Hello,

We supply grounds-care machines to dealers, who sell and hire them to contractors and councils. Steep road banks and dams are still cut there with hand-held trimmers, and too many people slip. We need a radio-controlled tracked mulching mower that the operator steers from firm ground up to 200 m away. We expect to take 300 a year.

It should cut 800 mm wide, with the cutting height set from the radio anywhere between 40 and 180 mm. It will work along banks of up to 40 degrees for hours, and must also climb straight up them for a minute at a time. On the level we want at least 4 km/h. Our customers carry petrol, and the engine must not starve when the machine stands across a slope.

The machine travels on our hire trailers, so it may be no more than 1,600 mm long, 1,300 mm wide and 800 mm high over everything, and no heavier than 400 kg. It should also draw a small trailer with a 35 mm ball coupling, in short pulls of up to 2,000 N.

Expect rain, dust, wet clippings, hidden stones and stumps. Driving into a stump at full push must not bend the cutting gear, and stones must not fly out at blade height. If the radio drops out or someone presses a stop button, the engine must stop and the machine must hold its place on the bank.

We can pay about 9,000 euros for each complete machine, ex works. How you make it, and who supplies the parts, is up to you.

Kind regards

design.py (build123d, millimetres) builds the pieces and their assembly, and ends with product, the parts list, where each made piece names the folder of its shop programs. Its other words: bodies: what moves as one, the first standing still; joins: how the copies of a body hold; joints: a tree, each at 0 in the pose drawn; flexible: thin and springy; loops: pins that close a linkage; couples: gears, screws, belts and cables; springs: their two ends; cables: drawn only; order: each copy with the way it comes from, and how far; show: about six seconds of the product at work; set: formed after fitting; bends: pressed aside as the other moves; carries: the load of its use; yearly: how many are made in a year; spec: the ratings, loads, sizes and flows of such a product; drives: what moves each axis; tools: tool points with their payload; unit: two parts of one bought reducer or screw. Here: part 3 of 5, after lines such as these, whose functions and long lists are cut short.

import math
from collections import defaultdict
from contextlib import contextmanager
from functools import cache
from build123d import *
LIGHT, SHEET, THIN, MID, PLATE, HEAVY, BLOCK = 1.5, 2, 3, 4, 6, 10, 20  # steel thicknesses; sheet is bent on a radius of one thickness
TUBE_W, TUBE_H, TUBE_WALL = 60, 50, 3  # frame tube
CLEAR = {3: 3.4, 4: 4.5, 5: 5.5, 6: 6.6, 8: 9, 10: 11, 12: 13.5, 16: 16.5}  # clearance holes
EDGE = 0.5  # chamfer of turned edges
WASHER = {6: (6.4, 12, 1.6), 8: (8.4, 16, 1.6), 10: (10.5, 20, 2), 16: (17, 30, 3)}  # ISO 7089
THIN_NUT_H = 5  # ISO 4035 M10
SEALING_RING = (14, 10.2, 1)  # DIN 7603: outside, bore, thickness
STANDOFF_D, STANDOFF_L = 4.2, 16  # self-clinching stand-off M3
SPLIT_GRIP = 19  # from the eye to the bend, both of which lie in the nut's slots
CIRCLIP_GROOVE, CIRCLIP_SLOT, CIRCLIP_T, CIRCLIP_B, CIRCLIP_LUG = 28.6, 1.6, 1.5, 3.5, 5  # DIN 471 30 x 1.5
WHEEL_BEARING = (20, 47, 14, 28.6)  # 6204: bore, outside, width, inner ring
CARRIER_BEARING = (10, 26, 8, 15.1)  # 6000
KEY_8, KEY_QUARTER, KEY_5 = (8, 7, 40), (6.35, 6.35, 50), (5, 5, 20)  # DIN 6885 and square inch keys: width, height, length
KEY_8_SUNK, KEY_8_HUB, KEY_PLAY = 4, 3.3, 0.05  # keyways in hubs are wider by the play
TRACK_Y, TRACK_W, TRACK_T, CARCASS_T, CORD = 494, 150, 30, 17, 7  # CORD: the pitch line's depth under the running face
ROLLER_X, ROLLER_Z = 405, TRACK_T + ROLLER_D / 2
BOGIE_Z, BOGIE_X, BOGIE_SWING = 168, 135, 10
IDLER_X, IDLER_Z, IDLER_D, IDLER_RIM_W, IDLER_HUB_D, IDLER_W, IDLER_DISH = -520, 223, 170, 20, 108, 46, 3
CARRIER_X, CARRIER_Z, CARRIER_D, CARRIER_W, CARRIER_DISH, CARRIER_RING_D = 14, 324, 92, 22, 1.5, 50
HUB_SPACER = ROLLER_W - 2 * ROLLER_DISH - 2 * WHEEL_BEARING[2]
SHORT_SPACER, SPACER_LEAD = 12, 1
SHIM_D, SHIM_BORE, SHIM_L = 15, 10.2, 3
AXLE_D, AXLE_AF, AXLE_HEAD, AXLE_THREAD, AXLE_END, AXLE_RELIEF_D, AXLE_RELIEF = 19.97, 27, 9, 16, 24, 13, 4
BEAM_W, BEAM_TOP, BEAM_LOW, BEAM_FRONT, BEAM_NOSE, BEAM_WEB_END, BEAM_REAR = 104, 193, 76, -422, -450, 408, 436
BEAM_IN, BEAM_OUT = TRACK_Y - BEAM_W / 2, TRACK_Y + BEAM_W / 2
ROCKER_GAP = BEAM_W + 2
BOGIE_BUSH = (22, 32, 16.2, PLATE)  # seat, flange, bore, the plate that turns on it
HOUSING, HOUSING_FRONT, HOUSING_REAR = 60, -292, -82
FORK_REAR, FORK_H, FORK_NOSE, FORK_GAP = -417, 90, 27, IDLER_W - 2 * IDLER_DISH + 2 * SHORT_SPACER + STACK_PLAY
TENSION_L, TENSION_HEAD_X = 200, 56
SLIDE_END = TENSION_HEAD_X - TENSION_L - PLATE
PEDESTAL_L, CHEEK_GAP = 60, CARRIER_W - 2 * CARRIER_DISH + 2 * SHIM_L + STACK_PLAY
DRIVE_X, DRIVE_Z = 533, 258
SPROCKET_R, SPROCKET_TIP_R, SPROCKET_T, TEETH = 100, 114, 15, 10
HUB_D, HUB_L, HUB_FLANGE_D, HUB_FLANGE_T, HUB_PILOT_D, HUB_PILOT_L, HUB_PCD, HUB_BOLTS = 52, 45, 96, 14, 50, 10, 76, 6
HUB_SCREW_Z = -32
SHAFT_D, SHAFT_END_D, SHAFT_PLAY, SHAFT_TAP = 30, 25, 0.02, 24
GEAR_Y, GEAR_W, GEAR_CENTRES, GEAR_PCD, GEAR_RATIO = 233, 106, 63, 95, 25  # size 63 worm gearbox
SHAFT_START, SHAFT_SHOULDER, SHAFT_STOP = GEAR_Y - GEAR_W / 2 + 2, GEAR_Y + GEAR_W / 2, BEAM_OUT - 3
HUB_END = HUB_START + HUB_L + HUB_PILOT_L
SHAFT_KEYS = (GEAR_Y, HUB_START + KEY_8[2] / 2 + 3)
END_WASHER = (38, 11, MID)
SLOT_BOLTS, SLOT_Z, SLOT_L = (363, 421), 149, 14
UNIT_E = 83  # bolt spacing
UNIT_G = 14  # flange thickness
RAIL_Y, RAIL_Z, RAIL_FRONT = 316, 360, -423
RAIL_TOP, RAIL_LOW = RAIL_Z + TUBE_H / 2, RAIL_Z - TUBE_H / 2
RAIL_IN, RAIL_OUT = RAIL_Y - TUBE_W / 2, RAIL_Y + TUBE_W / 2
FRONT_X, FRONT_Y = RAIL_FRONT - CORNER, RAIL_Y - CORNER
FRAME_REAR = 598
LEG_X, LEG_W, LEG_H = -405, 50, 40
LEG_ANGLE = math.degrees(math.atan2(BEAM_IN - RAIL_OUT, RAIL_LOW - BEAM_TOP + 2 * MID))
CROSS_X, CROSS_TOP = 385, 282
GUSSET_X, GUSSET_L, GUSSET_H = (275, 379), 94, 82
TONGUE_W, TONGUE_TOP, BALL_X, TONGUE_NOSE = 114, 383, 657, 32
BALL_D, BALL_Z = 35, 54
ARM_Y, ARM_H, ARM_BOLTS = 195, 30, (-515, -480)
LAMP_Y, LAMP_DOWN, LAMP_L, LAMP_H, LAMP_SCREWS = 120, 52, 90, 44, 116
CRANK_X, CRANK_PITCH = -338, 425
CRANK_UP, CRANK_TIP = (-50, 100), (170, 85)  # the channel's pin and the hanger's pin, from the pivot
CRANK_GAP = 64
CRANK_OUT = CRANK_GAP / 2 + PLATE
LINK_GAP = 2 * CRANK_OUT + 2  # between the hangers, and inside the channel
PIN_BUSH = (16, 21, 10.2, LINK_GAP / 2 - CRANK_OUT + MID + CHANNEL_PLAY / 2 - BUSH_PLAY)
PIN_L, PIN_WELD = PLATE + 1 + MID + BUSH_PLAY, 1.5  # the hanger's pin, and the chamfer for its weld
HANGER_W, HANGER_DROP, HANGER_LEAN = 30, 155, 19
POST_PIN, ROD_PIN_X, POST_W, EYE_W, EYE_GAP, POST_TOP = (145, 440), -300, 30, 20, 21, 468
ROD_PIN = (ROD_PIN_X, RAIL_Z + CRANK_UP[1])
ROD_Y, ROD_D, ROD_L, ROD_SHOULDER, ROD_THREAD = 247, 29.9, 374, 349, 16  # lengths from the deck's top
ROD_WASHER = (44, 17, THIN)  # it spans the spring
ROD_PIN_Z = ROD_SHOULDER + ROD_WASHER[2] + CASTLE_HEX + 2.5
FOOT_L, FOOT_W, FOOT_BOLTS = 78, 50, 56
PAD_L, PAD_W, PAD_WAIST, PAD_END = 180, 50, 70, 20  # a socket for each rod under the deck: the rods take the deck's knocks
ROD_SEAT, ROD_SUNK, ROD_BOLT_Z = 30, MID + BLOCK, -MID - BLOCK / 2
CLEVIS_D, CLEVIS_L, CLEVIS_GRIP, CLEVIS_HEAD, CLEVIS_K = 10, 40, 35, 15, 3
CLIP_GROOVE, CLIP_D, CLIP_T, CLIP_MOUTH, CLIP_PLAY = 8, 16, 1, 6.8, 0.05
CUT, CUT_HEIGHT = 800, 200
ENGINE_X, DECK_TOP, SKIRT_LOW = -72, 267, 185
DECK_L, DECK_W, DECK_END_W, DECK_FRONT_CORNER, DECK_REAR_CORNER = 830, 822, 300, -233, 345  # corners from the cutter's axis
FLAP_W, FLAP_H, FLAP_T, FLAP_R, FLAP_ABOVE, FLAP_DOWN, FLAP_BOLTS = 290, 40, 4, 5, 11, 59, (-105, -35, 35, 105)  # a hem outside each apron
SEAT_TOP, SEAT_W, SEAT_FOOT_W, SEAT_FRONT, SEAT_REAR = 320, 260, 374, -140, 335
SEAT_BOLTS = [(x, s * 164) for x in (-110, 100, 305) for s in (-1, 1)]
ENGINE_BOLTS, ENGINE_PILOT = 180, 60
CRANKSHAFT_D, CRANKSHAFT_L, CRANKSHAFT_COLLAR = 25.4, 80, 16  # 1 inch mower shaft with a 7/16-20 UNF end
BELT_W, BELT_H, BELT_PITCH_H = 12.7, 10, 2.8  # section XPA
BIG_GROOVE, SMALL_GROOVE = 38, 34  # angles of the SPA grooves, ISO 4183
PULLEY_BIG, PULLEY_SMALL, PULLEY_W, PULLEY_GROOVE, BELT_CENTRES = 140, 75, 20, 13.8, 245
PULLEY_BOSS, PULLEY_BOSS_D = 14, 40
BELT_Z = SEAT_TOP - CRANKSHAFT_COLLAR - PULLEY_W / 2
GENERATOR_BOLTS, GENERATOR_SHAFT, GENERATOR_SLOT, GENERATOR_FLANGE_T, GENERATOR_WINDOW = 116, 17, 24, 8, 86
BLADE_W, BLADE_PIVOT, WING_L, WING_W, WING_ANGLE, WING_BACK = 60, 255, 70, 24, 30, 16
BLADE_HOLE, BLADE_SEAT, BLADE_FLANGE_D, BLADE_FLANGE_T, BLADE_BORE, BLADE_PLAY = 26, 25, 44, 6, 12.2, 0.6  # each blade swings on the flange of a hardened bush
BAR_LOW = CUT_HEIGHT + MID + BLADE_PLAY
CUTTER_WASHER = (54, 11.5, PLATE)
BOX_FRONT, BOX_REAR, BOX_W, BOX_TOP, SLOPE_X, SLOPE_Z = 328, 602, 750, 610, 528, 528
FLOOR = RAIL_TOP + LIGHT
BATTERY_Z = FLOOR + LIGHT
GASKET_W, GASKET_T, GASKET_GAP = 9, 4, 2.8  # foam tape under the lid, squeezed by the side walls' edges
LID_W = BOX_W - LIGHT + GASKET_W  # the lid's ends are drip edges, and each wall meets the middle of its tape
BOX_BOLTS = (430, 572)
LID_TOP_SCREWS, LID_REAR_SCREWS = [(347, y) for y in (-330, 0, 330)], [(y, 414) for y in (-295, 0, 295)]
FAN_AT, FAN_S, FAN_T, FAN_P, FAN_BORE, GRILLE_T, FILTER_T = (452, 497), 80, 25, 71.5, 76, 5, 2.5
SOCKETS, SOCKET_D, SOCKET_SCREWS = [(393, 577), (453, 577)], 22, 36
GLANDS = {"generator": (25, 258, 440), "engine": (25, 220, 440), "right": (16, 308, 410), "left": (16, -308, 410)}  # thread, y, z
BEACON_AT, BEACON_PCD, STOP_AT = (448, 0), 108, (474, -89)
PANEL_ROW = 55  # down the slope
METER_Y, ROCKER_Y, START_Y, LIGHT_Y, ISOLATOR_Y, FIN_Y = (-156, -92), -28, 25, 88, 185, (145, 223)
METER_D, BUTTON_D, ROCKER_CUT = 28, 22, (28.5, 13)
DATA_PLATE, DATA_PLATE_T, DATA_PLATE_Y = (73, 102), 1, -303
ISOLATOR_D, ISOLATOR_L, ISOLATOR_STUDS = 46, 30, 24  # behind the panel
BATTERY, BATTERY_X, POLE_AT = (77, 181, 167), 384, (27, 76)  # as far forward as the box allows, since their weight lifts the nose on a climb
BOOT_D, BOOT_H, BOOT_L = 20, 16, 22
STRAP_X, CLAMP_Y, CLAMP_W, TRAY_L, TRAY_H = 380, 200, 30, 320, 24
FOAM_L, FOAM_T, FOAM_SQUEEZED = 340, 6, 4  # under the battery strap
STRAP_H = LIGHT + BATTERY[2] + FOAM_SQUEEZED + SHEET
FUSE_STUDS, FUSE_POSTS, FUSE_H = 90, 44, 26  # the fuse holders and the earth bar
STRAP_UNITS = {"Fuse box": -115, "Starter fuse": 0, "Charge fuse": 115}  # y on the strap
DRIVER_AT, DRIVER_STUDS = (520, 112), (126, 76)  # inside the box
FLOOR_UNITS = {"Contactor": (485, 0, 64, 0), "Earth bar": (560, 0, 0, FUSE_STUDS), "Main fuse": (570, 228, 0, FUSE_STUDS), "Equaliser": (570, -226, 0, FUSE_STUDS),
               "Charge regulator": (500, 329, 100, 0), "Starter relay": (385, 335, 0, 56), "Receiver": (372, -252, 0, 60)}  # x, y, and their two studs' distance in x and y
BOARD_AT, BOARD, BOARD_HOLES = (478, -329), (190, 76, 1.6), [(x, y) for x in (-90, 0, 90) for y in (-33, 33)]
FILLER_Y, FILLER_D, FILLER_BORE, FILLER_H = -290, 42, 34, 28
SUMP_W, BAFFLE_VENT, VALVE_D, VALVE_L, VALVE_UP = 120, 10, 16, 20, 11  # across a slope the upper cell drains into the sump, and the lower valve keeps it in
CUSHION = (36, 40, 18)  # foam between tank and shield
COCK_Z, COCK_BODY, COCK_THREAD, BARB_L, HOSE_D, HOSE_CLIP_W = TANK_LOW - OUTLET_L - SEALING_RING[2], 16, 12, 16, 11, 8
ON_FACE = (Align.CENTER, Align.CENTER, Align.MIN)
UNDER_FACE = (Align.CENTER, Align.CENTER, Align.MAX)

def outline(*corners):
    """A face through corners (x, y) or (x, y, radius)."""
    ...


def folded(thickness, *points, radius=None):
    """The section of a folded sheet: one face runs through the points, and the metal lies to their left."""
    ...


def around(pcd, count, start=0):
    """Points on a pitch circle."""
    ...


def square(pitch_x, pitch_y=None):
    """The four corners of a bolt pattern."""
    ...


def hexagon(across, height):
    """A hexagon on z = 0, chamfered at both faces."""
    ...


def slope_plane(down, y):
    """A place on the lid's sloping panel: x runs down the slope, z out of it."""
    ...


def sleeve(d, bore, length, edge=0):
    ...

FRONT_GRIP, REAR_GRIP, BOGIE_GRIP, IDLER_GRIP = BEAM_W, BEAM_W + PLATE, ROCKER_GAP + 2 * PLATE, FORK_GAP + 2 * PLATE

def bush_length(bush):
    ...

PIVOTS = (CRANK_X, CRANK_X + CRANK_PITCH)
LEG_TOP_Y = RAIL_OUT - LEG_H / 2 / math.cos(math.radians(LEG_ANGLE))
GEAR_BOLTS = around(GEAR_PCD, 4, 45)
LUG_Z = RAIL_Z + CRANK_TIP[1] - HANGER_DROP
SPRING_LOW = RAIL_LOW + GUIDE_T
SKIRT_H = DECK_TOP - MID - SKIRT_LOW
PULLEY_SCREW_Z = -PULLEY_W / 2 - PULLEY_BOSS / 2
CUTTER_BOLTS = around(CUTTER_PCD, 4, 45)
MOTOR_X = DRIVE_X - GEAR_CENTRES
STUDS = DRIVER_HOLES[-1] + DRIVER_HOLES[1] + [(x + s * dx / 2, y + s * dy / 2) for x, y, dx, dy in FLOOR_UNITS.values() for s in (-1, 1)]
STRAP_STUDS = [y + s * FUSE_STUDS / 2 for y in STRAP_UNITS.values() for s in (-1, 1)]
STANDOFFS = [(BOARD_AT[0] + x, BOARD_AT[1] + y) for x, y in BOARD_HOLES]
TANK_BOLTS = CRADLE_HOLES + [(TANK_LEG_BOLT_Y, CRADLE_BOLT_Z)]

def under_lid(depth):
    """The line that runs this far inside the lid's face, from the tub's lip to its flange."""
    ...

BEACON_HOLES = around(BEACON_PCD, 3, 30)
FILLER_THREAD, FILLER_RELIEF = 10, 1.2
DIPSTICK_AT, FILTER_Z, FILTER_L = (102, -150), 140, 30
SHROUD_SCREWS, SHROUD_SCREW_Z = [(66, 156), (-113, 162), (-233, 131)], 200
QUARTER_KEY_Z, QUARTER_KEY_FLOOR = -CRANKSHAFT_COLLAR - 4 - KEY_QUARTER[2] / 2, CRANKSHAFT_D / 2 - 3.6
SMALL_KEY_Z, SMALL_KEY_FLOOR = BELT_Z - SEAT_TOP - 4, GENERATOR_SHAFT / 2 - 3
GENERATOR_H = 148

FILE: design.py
@cache
def make_generator_case():
    with BuildPart() as case:
        with BuildSketch():
            RectangleRounded(GENERATOR_BOLTS + 24, GENERATOR_BOLTS + 24, 12)
            with Locations(*square(GENERATOR_BOLTS)):
                Circle(CLEAR[8] / 2, mode=Mode.SUBTRACT)
        extrude(amount=GENERATOR_FLANGE_T)
        with BuildSketch():
            Circle(66)
            with PolarLocations(66, 24):
                Rectangle(10, 7, mode=Mode.SUBTRACT)
        extrude(amount=GENERATOR_H)
        with Locations((-36, 0, GENERATOR_H)):
            Box(54, 60, 28, align=ON_FACE)  # terminal box
        Cylinder(12.1, 130, align=ON_FACE, mode=Mode.SUBTRACT)
        with Locations((0, 0, 20)):
            Cylinder(41, 100, align=ON_FACE, mode=Mode.SUBTRACT)
    return case.part


@cache
def make_terminal_boot():
    with BuildPart() as boot:
        with Locations((-40, 0, GENERATOR_H + 28)):
            Box(44, 36, 24, align=ON_FACE)
        fillet(boot.edges().filter_by(Axis.Y).group_by(Axis.Z)[-1], 18)
    return boot.part


@cache
def make_generator_rotor():
    r, low = GENERATOR_SHAFT / 2 - 0.01, BELT_Z - SEAT_TOP - PULLEY_W / 2 - PULLEY_BOSS
    with BuildPart() as rotor:
        with BuildSketch(Plane.XZ):
            add(outline((0, low), (r - EDGE, low), (r, low + EDGE), (r, -CRANKSHAFT_COLLAR), (12, -CRANKSHAFT_COLLAR), (12, 20.2), (40, 20.2), (40, 119.8), (12, 119.8), (12, 129), (0, 129)))
        revolve(axis=Axis.Z)
        with BuildSketch(Plane((SMALL_KEY_FLOOR, 0, SMALL_KEY_Z), (0, 0, 1), (1, 0, 0))):
            SlotOverall(KEY_5[2], KEY_5[0])
        extrude(amount=KEY_5[1], mode=Mode.SUBTRACT)
    return rotor.part


@cache
def make_belt():
    lean = math.asin((PULLEY_BIG - PULLEY_SMALL) / 2 / BELT_CENTRES)
    way = Vector(math.sin(lean), math.cos(lean))
    a, b = way * PULLEY_BIG / 2, Vector(BELT_CENTRES, 0) + way * PULLEY_SMALL / 2
    low = BELT_W / 2 - BELT_H * math.tan(math.radians(BIG_GROOVE / 2))
    with BuildPart() as belt:
        with BuildLine() as pitch_line:
            Line(a, b)
            ThreePointArc(b, (BELT_CENTRES + PULLEY_SMALL / 2, 0), (b.X, -b.Y))
            Line((b.X, -b.Y), (a.X, -a.Y))
            ThreePointArc((a.X, -a.Y), (-PULLEY_BIG / 2, 0), a)
        with BuildSketch(Plane(a, way, (way.Y, -way.X, 0))):
            add(outline((BELT_PITCH_H, -BELT_W / 2), (BELT_PITCH_H, BELT_W / 2), (BELT_PITCH_H - BELT_H, low), (BELT_PITCH_H - BELT_H, -low)))
        sweep(path=pitch_line.wire())
    return belt.part


# Bought: electrics and fittings. Each stands on z = 0

@cache
def make_battery():
    with BuildPart() as battery:
        with BuildSketch():
            RectangleRounded(*BATTERY[:2], 4)
        extrude(amount=BATTERY[2])
        chamfer(battery.edges().group_by(Axis.Z)[0] + battery.edges().group_by(Axis.Z)[-1], 1.5)
        with Locations(*[(POLE_AT[0], s * POLE_AT[1], BATTERY[2]) for s in (-1, 1)]):
            Cylinder(6, 4, align=ON_FACE)  # M5 terminals
    return battery.part


@cache
def make_pole_boot():
    """It covers a pole and its lugs; the cable leaves along x."""
    with BuildPart() as boot:
        Cylinder(BOOT_D / 2, BOOT_H, align=ON_FACE)
        fillet(boot.edges().sort_by(Axis.Z)[-1], 2)
        with Locations(Plane.YZ.shift_origin((0, 0, BOOT_H / 2))):
            Cylinder(BOOT_H / 2 - 1, BOOT_L, align=ON_FACE)
            Cylinder(BOOT_H / 2 - 2.5, BOOT_L, align=ON_FACE, mode=Mode.SUBTRACT)
        Cylinder(6, BOOT_H - 2, align=ON_FACE, mode=Mode.SUBTRACT)
    return boot.part


@cache
def make_battery_link():
    """The bar between the two batteries, under its cover."""
    span = BATTERY[1] - 2 * POLE_AT[1]
    with BuildPart() as link:
        with BuildSketch():
            SlotCenterToCenter(span, BOOT_D, rotation=90)
        extrude(amount=BOOT_H)
        fillet(link.edges().group_by(Axis.Z)[-1], 2)
        with GridLocations(0, span, 1, 2):
            Cylinder(6, BOOT_H - 2, align=ON_FACE, mode=Mode.SUBTRACT)
    return link.part


def footed_box(size, foot, holes):
    """A case on a foot plate with holes for M5 studs."""
    with BuildPart() as case:
        with BuildSketch():
            RectangleRounded(*foot, 3)
            with Locations(*holes):
                Circle(CLEAR[5] / 2, mode=Mode.SUBTRACT)
        extrude(amount=THIN)
        with BuildSketch():
            RectangleRounded(*size[:2], 3)
        extrude(amount=size[2])
    return case.part


def floor_unit(name, size, foot):
    """A case with the holes for its two studs on the floor."""
    dx, dy = FLOOR_UNITS[name][2:]
    return footed_box(size, foot, [(-dx / 2, -dy / 2), (dx / 2, dy / 2)])


@cache
def make_driver():
    with BuildPart() as driver:
        add(footed_box((108, 92, 50), (140, 92), square(*DRIVER_STUDS)))
        with Locations((0, 0, 50)):
            with GridLocations(0, 10, 1, 8):
                Box(108, 5, 20, mode=Mode.SUBTRACT)  # cooling fins
    return driver.part


@cache
def make_contactor():
    with BuildPart() as contactor:
        add(floor_unit("Contactor", (46, 50, 70), (78, 40)))
        with Locations((0, -14, 70), (0, 14, 70)):
            Cylinder(4, 14, align=ON_FACE)
    return contactor.part


@cache
def make_fuse_holder():
    """The covered holder of a bolted fuse; the blade fuse box and the earth bar have the same case."""
    return floor_unit("Main fuse", (CLAMP_W, 72, FUSE_H), (CLAMP_W, FUSE_STUDS + 14))


@cache
def make_equaliser():
    return floor_unit("Equaliser", (44, 72, 28), (44, FUSE_STUDS + 14))


@cache
def make_starter_relay():
    with BuildPart() as relay:
        add(floor_unit("Starter relay", (36, 36, 56), (18, 70)))
        with Locations((0, -11, 56), (0, 11, 56)):
            Cylinder(3, 14, align=ON_FACE)
    return relay.part


@cache
def make_lid_gasket():
    with BuildPart() as gasket:
        with BuildSketch(Plane.XZ):
            add(folded(GASKET_T, *under_lid(LIGHT), radius=EDGE))
        extrude(amount=GASKET_W / 2, both=True)
    return gasket.part


@cache
def make_cushion():
    with BuildPart() as cushion:
        Box(*CUSHION, align=ON_FACE)
    return cushion.part


@cache
def make_battery_pad():
    with BuildPart() as pad:
        Box(CLAMP_W, FOAM_L, FOAM_T, align=UNDER_FACE)
    return pad.part


@cache
def make_charge_regulator():
    return floor_unit("Charge regulator", (82, 66, 40), (114, 66))


@cache
def make_receiver():
    return floor_unit("Receiver", (28, 42, 16), (28, 74))


@cache
def make_fan_frame():
    with BuildPart() as frame:
        with BuildSketch(Plane.XY, Plane.XY.offset(FAN_T - 4)):
            RectangleRounded(FAN_S, FAN_S, 3.5)
        extrude(amount=4)
        Cylinder(FAN_S / 2 - 0.2, FAN_T, align=ON_FACE)
        with Locations(*square(FAN_P)):
            Cylinder(3.8, FAN_T, align=ON_FACE)  # closed corners, for through screws
        Hole(76.4 / 2)
        with BuildSketch():
            Circle(17.5)
            Rectangle(78, 4)
            Rectangle(4, 78)
        extrude(amount=3)
        with Locations(*square(FAN_P)):
            Hole(4.3 / 2)
    return frame.part


@cache
def make_fan_rotor():
    with BuildPart() as rotor:
        with Locations((0, 0, 3)):
            Cylinder(17.5, FAN_T - 4, align=ON_FACE)
        with Locations((0, 0, 14)):
            with PolarLocations(26, 7):
                Box(20, 20, 1.2, rotation=(40, 0, 0))
    return rotor.part


@cache
def make_fan_grille():
    with BuildPart() as grille:
        with BuildSketch():
            RectangleRounded(FAN_S + 4, FAN_S + 4, 4)
            Circle(37, mode=Mode.SUBTRACT)
            Circle(11)
            with PolarLocations(24, 20):
                Rectangle(28, 2.6)
            with Locations(*square(FAN_P)):
                Circle(CLEAR[4] / 2, mode=Mode.SUBTRACT)
        extrude(amount=GRILLE_T)
        Cylinder(FAN_S / 2, FILTER_T, align=ON_FACE, mode=Mode.SUBTRACT)  # the mat lies here
    return grille.part


@cache
def make_filter_mat():
    with BuildPart() as mat:
        Cylinder(FAN_S / 2, FILTER_T, align=ON_FACE)
    return mat.part


@cache
def make_charging_socket():
    with BuildPart() as socket:
        with BuildSketch():
            add(outline((-28, 0, 7), (0, -19, 16), (28, 0, 7), (0, 19, 16)))
            with GridLocations(SOCKET_SCREWS, 0, 2, 1):
                Circle(6)
                Circle(CLEAR[3] / 2, mode=Mode.SUBTRACT)
        extrude(amount=3)
        with BuildSketch():
            RectangleRounded(26, 28, 7)
        extrude(amount=11)  # its cap
        Cylinder(SOCKET_D / 2, 26, align=UNDER_FACE)
    return socket.part


def panel_part(thread, bezel, height, depth):
    """A body for a round panel hole: the bezel bears on z = 0."""
    with BuildPart() as body:
        Cylinder(bezel / 2, height, align=ON_FACE)
        chamfer(body.edges().sort_by(Axis.Z)[-1], 1)
        Cylinder(thread / 2, 14, align=UNDER_FACE)
        Cylinder(thread / 2 - 1.5, depth, align=UNDER_FACE)
    return body.part


@cache
def make_panel_nut(thread):
    with BuildPart() as nut:
        add(hexagon(thread + 6, 5))
        Hole(thread / 2)
    return nut.part


@cache
def make_meter():
    return panel_part(METER_D, 36, 3, 26)


@cache
def make_button_body():
    return panel_part(BUTTON_D, 30, 12, 42)


@cache
def make_button_cap():
    with BuildPart() as cap:
        with Locations((0, 0, 12)):
            Cylinder(11.5, 3, align=ON_FACE)
        fillet(cap.edges().sort_by(Axis.Z)[-1], 1.5)
    return cap.part


@cache
def make_stop_head():
    with BuildPart() as head:
        with BuildSketch(Plane.XZ):
            add(outline((0, 12), (14, 12), (14, 21), (18, 22), (18, 28, 4), (0, 29)))
        revolve(axis=Axis.Z)
    return head.part


@cache
def make_isolator():
    """Its body lies behind the panel, and its nut in front."""
    with BuildPart() as body:
        with Locations((0, 0, -LIGHT)):
            Cylinder(BUTTON_D / 2, 12 + LIGHT, align=ON_FACE)
            Cylinder(ISOLATOR_D / 2, ISOLATOR_L, align=UNDER_FACE)
        with Locations(*[(0, s * ISOLATOR_STUDS / 2, -LIGHT - ISOLATOR_L) for s in (-1, 1)]):
            Cylinder(5, 16, align=UNDER_FACE)  # M10 terminals
        with Locations((0, 0, 12)):
            Hole(6, 20)  # for the key's stem
    return body.part


@cache
def make_isolator_key():
    with BuildPart() as key:
        with Locations((0, 0, 12)):
            Cylinder(9, 10, align=ON_FACE)
            Cylinder(5.9, 18, align=UNDER_FACE)
        with BuildSketch(Plane.XZ):
            add(outline((-9, 20), (9, 20), (18, 48, 3), (-18, 48, 3)))
        extrude(amount=5, both=True)
    return key.part


@cache
def make_rocker_housing():
    end = ROCKER_CUT[0] / 2
    with BuildPart() as housing:
        Box(ROCKER_CUT[0] + 4, ROCKER_CUT[1] + 4, 2.2, align=ON_FACE)
        Box(ROCKER_CUT[0] - 0.3, ROCKER_CUT[1] - 0.3, 17, align=UNDER_FACE)
        with BuildSketch(Plane.XZ):  # snap wedges
            add(outline((end - 0.2, -LIGHT), (end + 0.5, -LIGHT - 0.1), (end - 0.2, -11)))
            mirror(about=Plane.YZ)
        extrude(amount=3, both=True)
    return housing.part


@cache
def make_rocker_key():
    with BuildPart() as key:
        with BuildSketch(Plane.XZ):
            add(outline((-12, 2.2), (12, 2.2), (12, 3.5), (0, 4.5), (-12, 9)))
        extrude(amount=5, both=True)
    return key.part


@cache
def make_beacon_base():
    with BuildPart() as base:
        with BuildSketch(Plane.XZ):
            add(outline((5, -6), (8.8, -6), (8.8, 0), (59, 0), (59, 5, 2), (49, 5), (48, 32, 2), (0, 32), (0, 26), (5, 26)))
        revolve(axis=Axis.Z)
        with Locations(*BEACON_HOLES):
            Hole(CLEAR[4] / 2)
    return base.part


@cache
def make_beacon_lens():
    with BuildPart() as lens:
        with BuildSketch(Plane.XZ):
            ribs = [(43 - k / 4 + out, 42 + 4.5 * k + 2 * out) for k in range(7) for out in (0, 1)]
            add(outline((41, 32), (47, 32), (47, 37), (43, 38), *ribs, (41.2, 74), (41, 82, 4), (0, 83), (0, 80), (38.5, 79)))
        revolve(axis=Axis.Z)
    return lens.part


@cache
def make_gland(thread):
    with BuildPart() as gland:
        add(hexagon(thread + 4, 16))
        with BuildSketch(Plane.XZ):
            add(outline((0, -9), (thread / 2, -9), (thread / 2, 16), (thread / 2 + 1, 16), (thread / 2 + 1, 24, 5), (0, 24)))
        revolve(axis=Axis.Z)
        Hole(thread / 2 - 3)
    return gland.part

@cache
def make_lamp_body():
    with BuildPart() as lamp:
        with BuildSketch(Plane.XY.offset(-SHEET)):
            SlotOverall(LAMP_SCREWS + 18, LAMP_H + 6)
        extrude(amount=-22)
        fillet(lamp.edges().group_by(Axis.Z)[0], 8)
        with Locations((-LAMP_SCREWS / 2, 0, -SHEET), (LAMP_SCREWS / 2, 0, -SHEET)):
            Hole(4 / 2, 10)  # M4
    return lamp.part


@cache
def make_lamp_lens():
    with BuildPart() as lens:
        with BuildSketch(Plane.XY.offset(-SHEET)):
            SlotOverall(LAMP_L - 2, LAMP_H - 2)
        extrude(amount=4)
        fillet(lens.edges().group_by(Axis.Z)[-1], 1.5)
    return lens.part


@cache
def make_tow_ball():
    with BuildPart() as ball:
        with BuildSketch(Plane.XZ):
            add(outline((0, -36), (7, -36), (8, -35), (8, 0), (19, 0), (19, 8, 2), (10, 12, 6), (10, BALL_Z), (0, BALL_Z)))
        revolve(axis=Axis.Z)
        with Locations((0, 0, BALL_Z)):
            Sphere(BALL_D / 2)
    return ball.part


CAP_D, CAP_H = 60, 10


@cache
def make_fuel_cap():
    with BuildPart() as cap:
        with BuildSketch(Plane.XZ):
            add(outline((FILLER_D / 2, -FILLER_THREAD), (CAP_D / 2, -FILLER_THREAD), (CAP_D / 2, 2, 6), (12, CAP_H), (0, CAP_H), (0, 0), (FILLER_D / 2, 0)))
        revolve(axis=Axis.Z)
        with Locations((20, 8, 6)):
            Cylinder(7, 9, align=ON_FACE)  # the lock's dust flap, swung aside
    return cap.part


@cache
def make_fuel_key():
    with BuildPart() as key:
        with Locations((0, 0, CAP_H)):
            Box(8, 2.5, 12, align=ON_FACE)
        with BuildSketch(Plane.XZ):
            with Locations((0, CAP_H + 26)):
                RectangleRounded(27, 32, 11)
            with Locations((0, CAP_H + 36)):
                SlotOverall(13, 5, mode=Mode.SUBTRACT)
        extrude(amount=3.5, both=True)
    return key.part


@cache
def make_fuel_cock():
    with BuildPart() as cock:
        add(hexagon(17, COCK_BODY))
        Cylinder(10 / 2, COCK_THREAD, align=UNDER_FACE)
        with Locations((0, 0, COCK_BODY)):
            Cylinder(3.5, BARB_L, align=ON_FACE)
        with Locations(Plane.YZ.shift_origin((0, 0, COCK_BODY / 2))):  # plug and lever
            Cylinder(5, 15, align=UNDER_FACE)
        with Locations((-14, 0, COCK_BODY / 2 - 4)):
            Box(3, 8, 26, align=(Align.MAX, Align.CENTER, Align.MIN))
        Hole(2)
    return cock.part


@cache
def make_check_valve():  # its ball and cage are left out
    with BuildPart() as valve:
        Cylinder(VALVE_D / 2, VALVE_L, align=ON_FACE)
        Cylinder(VALVE_D / 2 + 2, 2, align=UNDER_FACE)
        Hole(4)
    return valve.part


@cache
def make_sealing_ring():
    return sleeve(*SEALING_RING)


@cache
def make_hose_clip():
    return sleeve(HOSE_D + 1.6, HOSE_D, HOSE_CLIP_W)


# Where each copy stands, what it moves with, and how it goes in

PLACES, BODIES, JOINS, ORDER = defaultdict(list), defaultdict(list, frame=[]), [], []
BENCHES = [ORDER]
X, Y, Z = Vector(1, 0, 0), Vector(0, 1, 0), Vector(0, 0, 1)
SIDES = {-1: "left", 1: "right"}
NAMED = {}  # copies that joints, couples and drives refer to


# Bolts are of class 8.8. The M16 lock nuts are drawn up to 80 N m, which the spacers and bushes bear.
# Every screw in a tapped hole or a clinch nut goes in with medium thread locker.


def at(point, z=Z, x=None):
    """A place with its z along the given direction."""
    z = Vector(z)
    return Location(Plane(point, x or (Y if abs(z.X) > 0.9 else X), z))


def upright(y, thickness, side=1, x=0, z=0):
    """A plate drawn in side view, that lies from y outward on that side."""
    return at((x, y + thickness if side > 0 else -y, z), -Y)


def copy(name, place, body="frame"):
    PLACES[name].append(place)
    BODIES[body].append(f"{name}-{len(PLACES[name])}")
    return BODIES[body][-1]


def step(copies, way=None, travel=0, **more):
    """The next step at this bench: the copies come in from that direction."""
    BENCHES[-1].append({"put": list(copies), **({"from": list(way), "travel": travel} if way else {}), **more})


def put(name, place, way=None, travel=0, body="frame", **more):
    made = copy(name, place, body)
    step([made], way, travel, **more)
    return made


def unit(names, place, way=None, travel=0, body="frame", **more):
    """The parts of one bought unit, in one step; a name may come with a body of its own."""
    made = [copy(n, place, body) if isinstance(n, str) else copy(n[0], place, n[1]) for n in names]
    step(made, way, travel, **more)
    return made


def join(how, first, *others):
    JOINS.extend([first, other, how] for other in others)
    return first


def weld(name, place, way, travel, *others, body="frame"):
    return join("weld", put(name, place, way, travel, body), *others)  # MAG fillet welds


@contextmanager
def aside(name, way=None, travel=0, **more):
    """What is put inside is built on a bench of its own, and then comes in as one."""
    BENCHES.append([])
    yield
    ORDER.append({"group": name, "steps": BENCHES.pop()})
    step(["@" + name], way, travel, **more)


def screw(kind, d, length, point, out, body="frame"):
    """A screw whose head bears at the point, with the head toward out."""
    return put(f"{kind} M{d}x{length}", at(point, out), out, length + 5, body)


def nut(d, point, out, body="frame", washer=False):
    point = Vector(point)
    if washer:
        put(f"Washer M{d}", at(point, out), out, 2 * d + 15, body)
        point += out * WASHER[d][2]
    return put(f"Lock nut M{d}", at(point, out), out, 2 * d + 10, body)


def bolted(d, length, point, out, grip, body="frame", washer=False, kind="Bolt"):
    """A bolt from the side of out, and its lock nut behind the grip."""
    screw(kind, d, length, point, out, body)
    nut(d, Vector(point) - out * grip, -out, body, washer)


def fit_bearings(name, kind, bearing, hub_spacer, gap, centre, body, holder):
    """A wheel with its two bearings and the spacer between them."""
    wheel_copy = put(name, at(centre, Y), body=body)
    for s in (-1, 1):
        if s > 0:
            put(hub_spacer, at(centre - Y * gap / 2, Y), Y, gap + 25, holder)
        rings = unit([(f"{kind} outer ring", body), (f"{kind} inner ring", holder)], at(centre + Y * s * gap / 2, Y * s), Y * s, bearing[2] + 10)
        join("press", wheel_copy, rings[0])
    NAMED[body] = wheel_copy


def fit_wheel(name, body, holder, centre, gap, hub_spacer, side_spacer, way, travel):
    """A slave pin as long as the stack keeps the spacers on the wheel, until the axle pushes it out."""
    with aside(body, way, travel):
        fit_bearings(name, "Wheel bearing", WHEEL_BEARING, hub_spacer, gap, centre, body, holder)
        for s in (-1, 1):
            put(side_spacer, at(centre + Y * s * (gap / 2 + WHEEL_BEARING[2]), Y * s), Y * s, 10, holder)


def fit_axle(name, grip, start, out, body):
    put(name, at(start, out), -out, grip + AXLE_END + 5, body)
    nut(16, start + out * grip, out, body, washer=True)


def weld_chassis():
    rails, posts = {}, {}
    rear_tube = put("Rear tube", at((FRAME_REAR - TUBE_W / 2, -RAIL_IN, RAIL_Z), Y))
    for s in SIDES:
        rails[s] = weld("Rail", at((RAIL_FRONT, s * RAIL_Y, RAIL_Z), Z * s), Y * s, 30, rear_tube)
        for x in BOX_BOLTS:
            weld("Rail sleeve", at((x, s * RAIL_Y, RAIL_LOW)), Z, TUBE_H + 5, rails[s])  # ground flush
        for x in PIVOTS:
            NAMED[s, x] = weld("Pivot tube", at((x, s * RAIL_IN, RAIL_Z), Y * s), Y * s, TUBE_W + 5, rails[s])
    corners = {s: weld("Corner tube", at((FRONT_X, s * FRONT_Y, RAIL_Z), Z * s, (1, s, 0)), Z, 60, rails[s]) for s in SIDES}
    front = weld("Front tube", at((FRONT_X, -FRONT_Y, RAIL_Z), Z, Y), Z, 60, *corners.values())
    for s in SIDES:
        posts[s] = weld("Post", at((CROSS_X, s * RAIL_Y, CROSS_TOP), Z, Y), -Z, 30, rails[s])
    cross = weld("Cross tube", at((CROSS_X, PLATE - BEAM_IN, CROSS_TOP - TUBE_W / 2), Y, Z), -Z, 30, *posts.values())
    for s, side in SIDES.items():
        out, lean = Y * s, math.radians(LEG_ANGLE)
        NAMED[side, "gear plate"] = weld("Gearbox plate", upright(RAIL_IN, PLATE, s, DRIVE_X, DRIVE_Z), -Z, 150, rails[s])
        leg_plate = weld("Leg plate", upright(BEAM_IN - PLATE, PLATE, s), out, 30, cross)
        leg = weld("Front leg", at((LEG_X, s * LEG_TOP_Y, RAIL_LOW), X * s, out * math.sin(lean) - Z * math.cos(lean)), -Z, 30, rails[s])
        wall = NAMED[side, "beam wall"] = weld("Beam wall", upright(BEAM_IN, MID, s), out, 30, leg_plate, leg)
        weld("Crush tube", at((0, s * (BEAM_IN + MID), BOGIE_Z), out), out, 20, wall)  # on a pin through the wall's hole
        beam = NAMED[side, "beam"] = weld(f"{side.title()} beam", at((0, s * TRACK_Y, 0)), out, 120, wall)
        for x in GUSSET_X:
            weld("Gusset", at((x + (PLATE if s < 0 else 0), s * BEAM_IN, BEAM_TOP), X * s, out), Z, 120, beam, leg_plate)
        housing = weld("Slide housing", at((HOUSING_FRONT, s * TRACK_Y, IDLER_Z), X), Z, 70, beam)
        NAMED[side, "screw plate"] = weld("Screw plate", at((HOUSING_REAR, s * TRACK_Y, IDLER_Z), X), Z, 70, housing)
        pedestal = weld("Pedestal", at((CARRIER_X - PEDESTAL_L / 2, s * TRACK_Y, IDLER_Z), X), Z, 70, beam)
        for y in (TRACK_Y - CHEEK_GAP / 2 - PLATE, TRACK_Y + CHEEK_GAP / 2):
            weld("Carrier cheek", upright(y, PLATE, s, CARRIER_X, CARRIER_Z), Z, 30, pedestal)
        weld("Guide tab", at((ENGINE_X, s * ROD_Y, RAIL_LOW - HEAVY), Z, X * s), -Z, 30, rails[s])
        lugs = [weld("Actuator post", upright(y, PLATE, s, *POST_PIN), Z, 30, rails[s]) for y in (RAIL_Y - EYE_GAP / 2 - PLATE, RAIL_Y + EYE_GAP / 2)]
        weld("Post cap", at((POST_PIN[0], s * RAIL_Y, POST_TOP)), Z, 30, *lugs)
        weld("Bumper lug", upright(ARM_Y + HEAVY, PLATE, s), Z, 30, front)
    rear_plate = weld("Rear plate", at((FRAME_REAR, 0, 0), X), X, 30, rear_tube, *rails.values())
    tongue = NAMED["tongue"] = weld("Hitch tongue", at((BALL_X, 0, TONGUE_TOP - HEAVY)), X, 30, rear_plate)
    for s in SIDES:
        weld("Hitch gusset", upright(32, PLATE, s, FRAME_REAR + THIN, TONGUE_TOP - HEAVY), -Z, 60, rear_plate, tongue)


def fit_drive(s):
    side, out = SIDES[s], Y * s
    body, centre = f"{side} sprocket", lambda y: Vector(DRIVE_X, s * y, DRIVE_Z)
    parts = unit(["Gearbox case", ("Worm wheel", body), "Motor stator", ("Motor rotor", f"{side} motor"), "Motor brake"], at(centre(GEAR_Y)), -Z, 420)  # it drops out with the box in place
    NAMED.update({(side, "wheel"): parts[1], (side, "stator"): parts[2], (side, "rotor"): parts[3]})
    for x, z in GEAR_BOLTS:
        screw("Bolt", 8, 20, centre(RAIL_IN + PLATE) + Vector(x, 0, z), out)
    key = lambda y, d: put("Key 8x7x40", at(centre(y) + X * (d / 2 - KEY_8_SUNK), X), X, 15, body)
    with aside(f"{side} shaft", out, 400):
        shaft = put("Drive shaft", at(centre(SHAFT_START), out), body=body)
        join("press", shaft, key(SHAFT_KEYS[0], SHAFT_END_D), key(SHAFT_KEYS[1], SHAFT_D))
    put("End washer", at(centre(GEAR_Y - GEAR_W / 2), -out), -out, 15, body)
    screw("Bolt", 10, 25, centre(GEAR_Y - GEAR_W / 2 - END_WASHER[2]), -out, body)  # it only locates the shaft; the key carries the torque
    seat = centre(TRACK_Y - SPROCKET_T / 2)
    with aside(body, out, 120):
        put("Sprocket hub", at(seat, out), body=body)
        NAMED[body] = put("Sprocket", at(seat, out), out, 20, body)
        for x, z in around(HUB_PCD, HUB_BOLTS):
            screw("Bolt", 8, 30, seat + Vector(x, s * SPROCKET_T, z), out, body)
    join("snap", put("Circlip 30", at(centre(HUB_END + CIRCLIP_SLOT - CIRCLIP_T), out), out, 60, body), shaft)
    screw("Set screw", 6, 8, seat + out * HUB_SCREW_Z + X * (SHAFT_D / 2 - KEY_8_SUNK + KEY_8[1] + 8), X, body)
    with aside(f"{side} outer plate", out, 60):
        put("Outer plate", upright(BEAM_OUT, PLATE, s))
        unit(["Bearing unit housing", "Bearing unit outer ring", ("Bearing unit inner ring", body)], at(centre(BEAM_OUT), -out), -out, 20)
        for x, z in square(UNIT_E):  # left slack until the plate is fast, so that the bearing takes its place from the shaft
            bolted(10, 35, centre(BEAM_OUT + PLATE) + Vector(x, 0, z), out, PLATE + UNIT_G, washer=True)
    for x in SLOT_BOLTS:
        bolted(10, 25, (x, s * (BEAM_OUT - MID), SLOT_Z), -out, MID + PLATE, washer=True)


def fit_running_gear(s):
    side, out = SIDES[s], Y * s
    mid = lambda x, z: Vector(x, s * TRACK_Y, z)
    for end, x, axle_name, grip in (("front", -ROLLER_X, "Front axle", FRONT_GRIP), ("rear", ROLLER_X, "Rear axle", REAR_GRIP)):
        fit_wheel("Road roller", f"{side} {end} roller", "frame", mid(x, ROLLER_Z), HUB_SPACER, "Hub spacer", "Short spacer", -Z, 100)
        fit_axle(axle_name, grip, mid(x, ROLLER_Z) - out * BEAM_W / 2, out, "frame")

    bogie, pivot = f"{side} bogie", mid(0, BOGIE_Z)
    for k in (-1, 1):
        with aside(f"{bogie} rocker {k}", Y * k, 30):
            put("Rocker", upright(s * TRACK_Y + (ROCKER_GAP / 2 if k > 0 else -ROCKER_GAP / 2 - PLATE), PLATE, 1, 0, BOGIE_Z), body=bogie)
            put("Bogie bush", at(pivot + Y * k * BEAM_W / 2, Y * k), -Y * k, 15)
    grip = BEAM_W + 2 * bush_length(BOGIE_BUSH)
    bolted(16, 140, pivot - out * grip / 2, -out, grip)  # the bushes' flanges locate the rockers, which their axles tie together
    for end, x in (("first", -BOGIE_X), ("second", BOGIE_X)):
        fit_wheel("Road roller", f"{side} {end} bogie roller", bogie, mid(x, ROLLER_Z), HUB_SPACER, "Hub spacer", "Long spacer", -Z, 100)
        NAMED[side, end] = BODIES[bogie][-1]
        fit_axle("Bogie axle", BOGIE_GRIP, mid(x, ROLLER_Z) - out * BOGIE_GRIP / 2, out, bogie)

    centre = mid(CARRIER_X, CARRIER_Z)
    with aside(f"{side} carrier", Z, 80):
        fit_bearings("Carrier roller", "Carrier bearing", CARRIER_BEARING, "Carrier spacer", SHIM_L, centre, f"{side} carrier", "frame")
        for k in (-1, 1):
            put("Carrier spacer", at(centre + Y * k * (CARRIER_W / 2 - CARRIER_DISH), Y * k), Y * k, 10)
    bolted(10, 50, centre + out * (CHEEK_GAP / 2 + PLATE), out, CHEEK_GAP + 2 * PLATE)

    fork = f"{side} fork"
    with aside(fork, -X, 280):
        back = put("Fork back", at((FORK_REAR, s * TRACK_Y, IDLER_Z - FORK_NOSE + FORK_H / 2), X), body=fork)
        slide = weld("Slide tube", at((FORK_REAR + PLATE, s * TRACK_Y, IDLER_Z), X), X, 20, back, body=fork)
        NAMED[side, "cap"] = weld("Slide cap", at((SLIDE_END, s * TRACK_Y, IDLER_Z), X), X, 20, slide, body=fork)
        for y in (TRACK_Y - FORK_GAP / 2 - PLATE, TRACK_Y + FORK_GAP / 2):
            weld("Fork cheek", upright(y, PLATE, s, IDLER_X, IDLER_Z), -X, 20, back, body=fork)
        fit_wheel("Idler", f"{side} idler", fork, mid(IDLER_X, IDLER_Z), SHORT_SPACER, "Short spacer", "Short spacer", -X, 130)
        fit_axle("Idler axle", IDLER_GRIP, mid(IDLER_X, IDLER_Z) - out * IDLER_GRIP / 2, out, fork)
    tension = f"{side} tension screw"
    put("Nut M16", at(mid(HOUSING_REAR + BLOCK, IDLER_Z), X), Z, 50)
    NAMED[tension] = screw("Bolt", 16, TENSION_L, mid(TENSION_HEAD_X, IDLER_Z), X, tension)


LUG_X = [x + CRANK_TIP[0] - HANGER_LEAN for x in PIVOTS]


def build_deck():
    axis = lambda z, x=0, y=0: Vector(ENGINE_X + x, y, z)
    top = NAMED["deck"] = put("Deck top", at(axis(DECK_TOP)), body="deck")
    for s in SIDES:
        weld("Skirt", at(axis(SKIRT_LOW + SKIRT_H / 2), Z * s), -Z, 30, top, body="deck")
        weld("Rod pad", at(axis(DECK_TOP - ROD_SUNK, 0, s * ROD_Y)), -Z, 30, top, body="deck")
    lugs = [(weld("Deck lug", upright(s * RAIL_Y + k * (CRANK_GAP / 2 + 2) - PLATE / 2, PLATE, 1, x, LUG_Z), Z, 30, top, body="deck"), Vector(x, s * RAIL_Y + k * (CRANK_OUT - 1), LUG_Z), k)
            for x in LUG_X for s in SIDES for k in (-1, 1)]
    for lug, point, k in lugs:
        join("press", lug, put("Plain bush", at(point, Y * k), Y * k, 20, "deck"))
    for k in (-1, 1):
        out, face = X * k, axis(DECK_TOP - FLAP_DOWN, k * DECK_L / 2)
        for y in FLAP_BOLTS:
            join("press", top, put("Stud M6x20", at(face - out * MID + Y * y, out), -out, 25, "deck"))
        put("Flap", at(face, out, Y * k), out, 20, "deck")
        put("Flap strip", at(face + out * FLAP_T, out, Y * k), out, 20, "deck")
        for y in FLAP_BOLTS:
            nut(6, face + out * (FLAP_T + THIN) + Y * y, out, "deck")

    with aside("power unit", Z, 60):
        put("Engine seat", at(axis(SEAT_TOP)), body="deck")
        parts = ["Engine block", "Crankshaft", "Engine shroud", "Fan screen", "Air filter", "Fuel solenoid", "Engine fittings", "Throttle linkage", "Choke knob",
                 "Oil cap", "Fuel filter", "Muffler", "Starter motor", "Oil filter"]
        engine = [copy(name, at(axis(SEAT_TOP)), "cutter" if name == "Crankshaft" else "deck") for name in parts]
        step(engine + [copy("Shroud screw", at(axis(SEAT_TOP + SHROUD_SCREW_Z, x, y)), "deck") for x, y in SHROUD_SCREWS], Z, 100)
        NAMED["engine"] = engine[:2]
        for x, y in square(ENGINE_BOLTS):
            screw("Bolt", 10, 25, axis(SEAT_TOP - MID, x, y), -Z, "deck")
        rotor = unit(["Generator case", ("Generator rotor", "generator"), "Terminal boot"], at(axis(SEAT_TOP, BELT_CENTRES)), Z, 60, "deck")[1]
        for x, y in square(GENERATOR_BOLTS):
            bolted(8, 25, axis(SEAT_TOP + GENERATOR_FLANGE_T, BELT_CENTRES + x, y), Z, GENERATOR_FLANGE_T + MID, "deck", washer=True)
        join("press", engine[1], put("Key 6.35x50", at(axis(SEAT_TOP + QUARTER_KEY_Z, QUARTER_KEY_FLOOR), X, Z), X, 15, "cutter"))
        join("press", rotor, put("Key 5x5x20", at(axis(SEAT_TOP + SMALL_KEY_Z, BELT_CENTRES + SMALL_KEY_FLOOR), X, Z), X, 15, "generator"))
        put("Engine pulley", at(axis(BELT_Z)), -Z, 80, "cutter")
        put("Generator pulley", at(axis(BELT_Z, BELT_CENTRES)), -Z, 50, "generator")
        screw("Set screw", 6, 10, axis(BELT_Z + PULLEY_SCREW_Z, BELT_CENTRES - GENERATOR_SHAFT / 2 - 10), -X, "generator")
        put("Belt", at(axis(BELT_Z)), body="deck", in_place="wound")  # endless: laid in its grooves with the generator slid forward
        put("Hose clip", at(axis(SEAT_TOP + FILTER_Z, DIPSTICK_AT[0] + FILTER_L / 2 + 2, DIPSTICK_AT[1] - 25), X), X, 20, "deck")
    for x, y in SEAT_BOLTS:
        bolted(10, 25, axis(DECK_TOP + MID, x, y), Z, 2 * MID, "deck", washer=True)

    with aside("cutter", -Z, 90):
        put("Cutter hub", at(axis(BAR_LOW + HEAVY)), body="cutter")
        put("Blade bar", at(axis(BAR_LOW)), -Z, 20, "cutter")
        for x, y in CUTTER_BOLTS:
            screw("Bolt", 10, 25, axis(BAR_LOW, x, y), -Z, "cutter")
        for k, name in ((1, "first blade"), (-1, "second blade")):
            pivot = axis(CUT_HEIGHT, k * BLADE_PIVOT)
            put("Blade", at(pivot, Z, X * k), -Z, 30, name)
            put("Blade bush", at(pivot), -Z, 15, "cutter")
            bolted(12, 40, pivot - Z * BLADE_FLANGE_T, -Z, BLADE_FLANGE_T + MID + BLADE_PLAY + HEAVY, "cutter", kind="Sunk screw")  # class 10.9, 110 N m
    put("Cutter washer", at(axis(BAR_LOW), -Z), -Z, 15, "cutter")
    put("Cutter bolt", at(axis(BAR_LOW - CUTTER_WASHER[2]), -Z), -Z, 70, "cutter")

    for s in SIDES:
        put("Guide rod", at(axis(DECK_TOP, 0, s * ROD_Y)), Z, ROD_SUNK + 5, "deck")
        bolted(6, 60, axis(DECK_TOP + ROD_BOLT_Z, 0, s * (ROD_Y + PAD_W / 2)), Y * s, PAD_W, "deck")
        put("Rod foot", at(axis(DECK_TOP, 0, s * ROD_Y)), Z, ROD_L + 5, "deck")
        for k in (-1, 1):
            screw("Bolt", 8, 20, axis(DECK_TOP + PLATE, k * FOOT_BOLTS / 2, s * ROD_Y), Z, "deck")


def fit_pin(point, out, body):
    """The channel's pivot on a crank plate: the screw clamps its flanged bush to the plate, and a thin nut locks it."""
    head = point + out * (CRANK_OUT + bush_length(PIN_BUSH))
    put("Pin bush", at(head, -out), out, 12, body)
    put("Washer M10", at(head, out), out, 5, body)
    screw("Screw", 10, 20, head + out * WASHER[10][2], out, body)
    seat, off = at(point + out * CRANK_GAP / 2, -out), THIN_NUT_H + 2
    if point.X > ENGINE_X:  # the rear nuts come down ahead of the actuator's motor
        put("Thin nut M10", seat, body=body, path=[list(-out * off), [-90, 0, 0], [0, 0, 200]])
    else:
        put("Thin nut M10", seat, -out, off, body)


def fit_clevis(centre, out, way, body):
    """The pin of an actuator's eye, from the side of out; its clip goes on from way."""
    head = centre + out * (EYE_GAP / 2 + PLATE)
    pin = put("Clevis pin", at(head, out), out, CLEVIS_L + 25, body)
    join("snap", put("E-clip", at(head - out * (CLEVIS_GRIP + CLIP_PLAY / 2), -out, -way), way, 20, body), pin)


def fit_lift(s):
    side, out = SIDES[s], Y * s
    mid = lambda x, z: Vector(x, s * RAIL_Y, z)
    cranks = {x: f"{side} {end} crank" for x, end in zip(PIVOTS, ("front", "rear"))}
    up, tip = Vector(CRANK_UP[0], 0, CRANK_UP[1]), Vector(CRANK_TIP[0], 0, CRANK_TIP[1])

    def fit_crank(x):
        for k in (-1, 1):
            join("press", NAMED[s, x], put("Plain bush", at(mid(x, RAIL_Z) + Y * k * TUBE_W / 2, Y * k), Y * k, 20))
        put("Crank sleeve", at(mid(x, RAIL_Z) - out * CRANK_GAP / 2, out), out, CRANK_GAP + 5, cranks[x])
        for way, y in ((Y, CRANK_GAP / 2), (-Y, -CRANK_OUT)):
            with aside(f"{cranks[x]} plate {way.Y:.0f}", Z, 200):
                plate = put("Crank", upright(s * RAIL_Y + y, PLATE, 1, x, RAIL_Z), body=cranks[x])
                weld("Hanger pin", at(mid(x, RAIL_Z) + tip + way * CRANK_GAP / 2, way), way, 15, plate, body=cranks[x])
        bolted(10, 90, mid(x, RAIL_Z) + out * CRANK_OUT, out, 2 * CRANK_OUT, cranks[x])

    fit_crank(PIVOTS[0])
    channel, case, rod = f"{side} channel", f"{side} actuator", f"{side} actuator rod"
    with aside(f"{side} linkage", path=[[-POST_W, 0, 0], [0, 0, 200]]):
        bar = put(f"{side.title()} channel", at(mid(CRANK_X, RAIL_Z) + up), body=channel)
        for y in (RAIL_Y - EYE_GAP / 2 - PLATE, RAIL_Y + EYE_GAP / 2):
            weld("Rod lug", upright(y, PLATE, s, *ROD_PIN), -Z, 80, bar, body=channel)
        parts = unit(["Actuator case", "Actuator motor", ("Actuator rod", rod)], at(mid(*POST_PIN), Y, mid(*ROD_PIN) - mid(*POST_PIN)), -Z, 120, case)
        NAMED[case] = [parts[0], parts[2]]
        fit_clevis(mid(*ROD_PIN), -out, -Z, channel)
    fit_clevis(mid(*POST_PIN), out, X, "frame")
    fit_crank(PIVOTS[1])
    for x, crank in cranks.items():
        pivot, hanger = mid(x, RAIL_Z), crank.replace("crank", "hanger")
        down = Vector(-HANGER_LEAN, 0, -HANGER_DROP)
        put("Hanger sleeve", at(pivot + tip + down - out * LINK_GAP / 2, out), out, LINK_GAP + 5, hanger)
        for way in (-Y, Y):
            fit_pin(pivot + up, way, crank)
            put("Hanger", at(pivot + tip + way * LINK_GAP / 2, way, down), way, 15, hanger)
            end = pivot + tip + way * (CRANK_GAP / 2 + PIN_L)
            put("Washer M10", at(end, way), way, 10, crank)
            screw("Screw", 10, 12, end + way * WASHER[10][2], way, crank)
        bolted(10, 100, pivot + tip + down + out * (LINK_GAP / 2 + MID), out, LINK_GAP + 2 * MID, hanger)
    NAMED[side, "spring"] = put("Lift spring", at((ENGINE_X, s * ROD_Y, SPRING_LOW)), Z, 320)
    on_rod = lambda z: at((ENGINE_X, s * ROD_Y, DECK_TOP + z))
    put("Rod washer", on_rod(ROD_SHOULDER), Z, 45, "deck")
    put("Castle nut M16", on_rod(ROD_SHOULDER + ROD_WASHER[2]), Z, 40, "deck")
    put("Split pin", at((ENGINE_X, s * ROD_Y + SPLIT_GRIP / 2, DECK_TOP + ROD_PIN_Z), Y, X), Y, 40, "deck")


def fit_panel_part(names, place, thread):
    out = Plane(place).z_dir
    unit(names, place, out, 50)
    put(f"Panel nut M{thread}", place * at((0, 0, -LIGHT), -Z), -out, 45)


def clinch(sheet, point, out):
    join("press", sheet, put("Clinch nut M6", at(point, out), out, 8))


def build_box():
    tub = NAMED["tub"] = put("Box tub", at((0, 0, 0)))
    for x, y in LID_TOP_SCREWS:
        clinch(tub, (x, y, BOX_TOP - 2 * LIGHT), -Z)
    for y, z in LID_REAR_SCREWS:
        clinch(tub, (BOX_REAR - 2 * LIGHT, y, z), -X)
    for y, z in TANK_BOLTS:
        clinch(tub, (BOX_FRONT + LIGHT, y, z), X)
    for s in SIDES:
        clinch(tub, (STRAP_X, s * CLAMP_Y, RAIL_TOP), -Z)
    for name, points in (("Stud M5x12", STUDS), ("Standoff M3x16", STANDOFFS)):
        for x, y in points:
            join("press", tub, put(name, at((x, y, RAIL_TOP)), -Z, 20))
    join("weld", put("Battery tray", at((BATTERY_X, 0, FLOOR)), path=[[0, 0, 20], [24, 0, 0], [0, 0, 220]]), tub)  # spot welds
    for s, side in SIDES.items():
        weld(f"{side.title()} wall", upright(BOX_W / 2 - LIGHT, LIGHT, s), Y * s, 20, tub)
    for thread, y, z in GLANDS.values():
        put(f"Gland M{thread}", at((BOX_FRONT, y, z), -X), -X, 15)
        put(f"Panel nut M{thread}", at((BOX_FRONT + LIGHT, y, z), X), path=[[40, 0, 0], [0, 0, 230]])


def fit_walls():
    for s in SIDES:
        out, wall = Y * s, Vector(FAN_AT[0], s * BOX_W / 2, FAN_AT[1])
        unit(["Fan frame", "Fan rotor"], at(wall - out * (LIGHT + FAN_T * (s > 0)), Y), Z, 160)
        unit(["Fan grille", "Filter mat"], at(wall, out), out, 10)
        for x, z in square(FAN_P):
            bolted(4, 40, wall + Vector(x, s * GRILLE_T, z), out, GRILLE_T + LIGHT + FAN_T, kind="Screw")
    for x, z in SOCKETS:
        put("Charging socket", at((x, -BOX_W / 2, z), -Y), -Y, 35)
        for k in (-1, 1):
            bolted(3, 10, (x + k * SOCKET_SCREWS / 2, -BOX_W / 2 - 3, z), -Y, 3 + LIGHT, kind="Screw")


def fit_box():
    with aside("box", Z, 220):
        build_box()
    for s in SIDES:
        for x in BOX_BOLTS:
            bolted(8, 65, (x, s * RAIL_Y, FLOOR), Z, LIGHT + TUBE_H, washer=True)
        join("glue", NAMED["tub"], put("Motor seal", at((MOTOR_X, s * GEAR_Y, FLOOR)), Z, 240))


POLE_X, BATTERY_TOP = BATTERY_X + POLE_AT[0], BATTERY_Z + BATTERY[2]
POLE_Y = {name: s * BATTERY[1] / 2 + k * POLE_AT[1] for name, s, k in (("0 V", -1, -1), ("12 V", -1, 1), ("24 V", 1, 1))}


def fit_electrics():
    for s in SIDES:
        put("Motor driver", at((DRIVER_AT[0], s * DRIVER_AT[1], FLOOR)), Z, 240)
    for name, (x, y, _, _) in FLOOR_UNITS.items():
        put(name, at((x, y, FLOOR)), path=[[0, 0, 70], [max(0, STRAP_X - x), 0, 0], [0, 0, 170]] if x < STRAP_X else [[0, 0, 240]])
    for x, y in STUDS:
        nut(5, (x, y, FLOOR + THIN), Z)
    put("Control board", at((*BOARD_AT, RAIL_TOP + STANDOFF_L)), Z, 230)
    for x, y in STANDOFFS:
        screw("Screw", 3, 10, (x, y, RAIL_TOP + STANDOFF_L + BOARD[2]), Z)
    batteries = {s: put("Battery", at((BATTERY_X, s * BATTERY[1] / 2, BATTERY_Z)), path=[[0, 0, TRAY_H + 4], [20, 0, 0], [0, 0, 210]]) for s in SIDES}  # in under the flange
    with aside("strap", Z, 240):
        strap, under = put("Battery strap", at((STRAP_X, 0, FLOOR))), FLOOR + STRAP_H - SHEET
        for y in STRAP_STUDS:
            join("press", strap, put("Stud M5x12", at((STRAP_X, y, under)), -Z, 20))
        join("glue", strap, put("Battery pad", at((STRAP_X, 0, under)), -Z, 10))
        for name, y in STRAP_UNITS.items():
            put(name, at((STRAP_X, y, under + SHEET)), Z, 15)
        for y in STRAP_STUDS:
            nut(5, (STRAP_X, y, under + SHEET + THIN), Z)
    for s in SIDES:
        screw("Bolt", 6, 12, (STRAP_X, s * CLAMP_Y, FLOOR + SHEET), Z)
    join("press", put("Battery link", at((POLE_X, 0, BATTERY_TOP)), Z, 15), *batteries.values())  # the poles' screws and lugs are left out
    for s, name in ((-1, "0 V"), (1, "24 V")):
        join("press", batteries[s], put("Pole boot", at((POLE_X, POLE_Y[name], BATTERY_TOP)), Z, 15))
    fit_walls()
    with aside("lid", Z, 240):
        lid = put("Lid", at((0, 0, 0)))
        panel = lambda y, down=PANEL_ROW: Location(slope_plane(down, y))
        out = slope_plane(0, 0).z_dir
        for y in FIN_Y:
            weld("Switch fin", panel(y + SHEET / 2) * Rot(90, 0, 0), out, 20, lid)
        join("glue", lid, put("Data plate", panel(DATA_PLATE_Y), out, 10))
        for y in METER_Y:
            fit_panel_part(["Meter"], panel(y), METER_D)
        join("snap", lid, unit(["Rocker housing", "Rocker key"], panel(ROCKER_Y), out, 25)[0])
        fit_panel_part(["Start button", "Start button cap"], panel(START_Y), BUTTON_D)
        fit_panel_part(["Light button", "Light button cap"], panel(LIGHT_Y), BUTTON_D)
        isolator = put("Isolator", panel(ISOLATOR_Y), -out, 20)
        put("Panel nut M22", panel(ISOLATOR_Y), out, 20)
        join("snap", put("Isolator key", panel(ISOLATOR_Y), out, 25), isolator)
        for s in SIDES:
            join("glue", lid, put("Lid gasket", at((0, s * (LID_W - GASKET_W) / 2, 0)), Y * s, 15))
        fit_panel_part(["Stop button", "Stop button head"], at((*STOP_AT, BOX_TOP)), BUTTON_D)
        unit(["Beacon base", "Beacon lens"], at((*BEACON_AT, BOX_TOP)), Z, 15)
        for x, y in BEACON_HOLES:
            bolted(4, 16, (BEACON_AT[0] + x, BEACON_AT[1] + y, BOX_TOP + 5), Z, 5 + LIGHT, kind="Screw")
    for point, way in [((x, y, BOX_TOP), Z) for x, y in LID_TOP_SCREWS] + [((BOX_REAR, y, z), X) for y, z in LID_REAR_SCREWS]:
        put("Washer M6", at(point, way), way, 10)
        screw("Bolt", 6, 12, Vector(point) + way * WASHER[6][2], way)
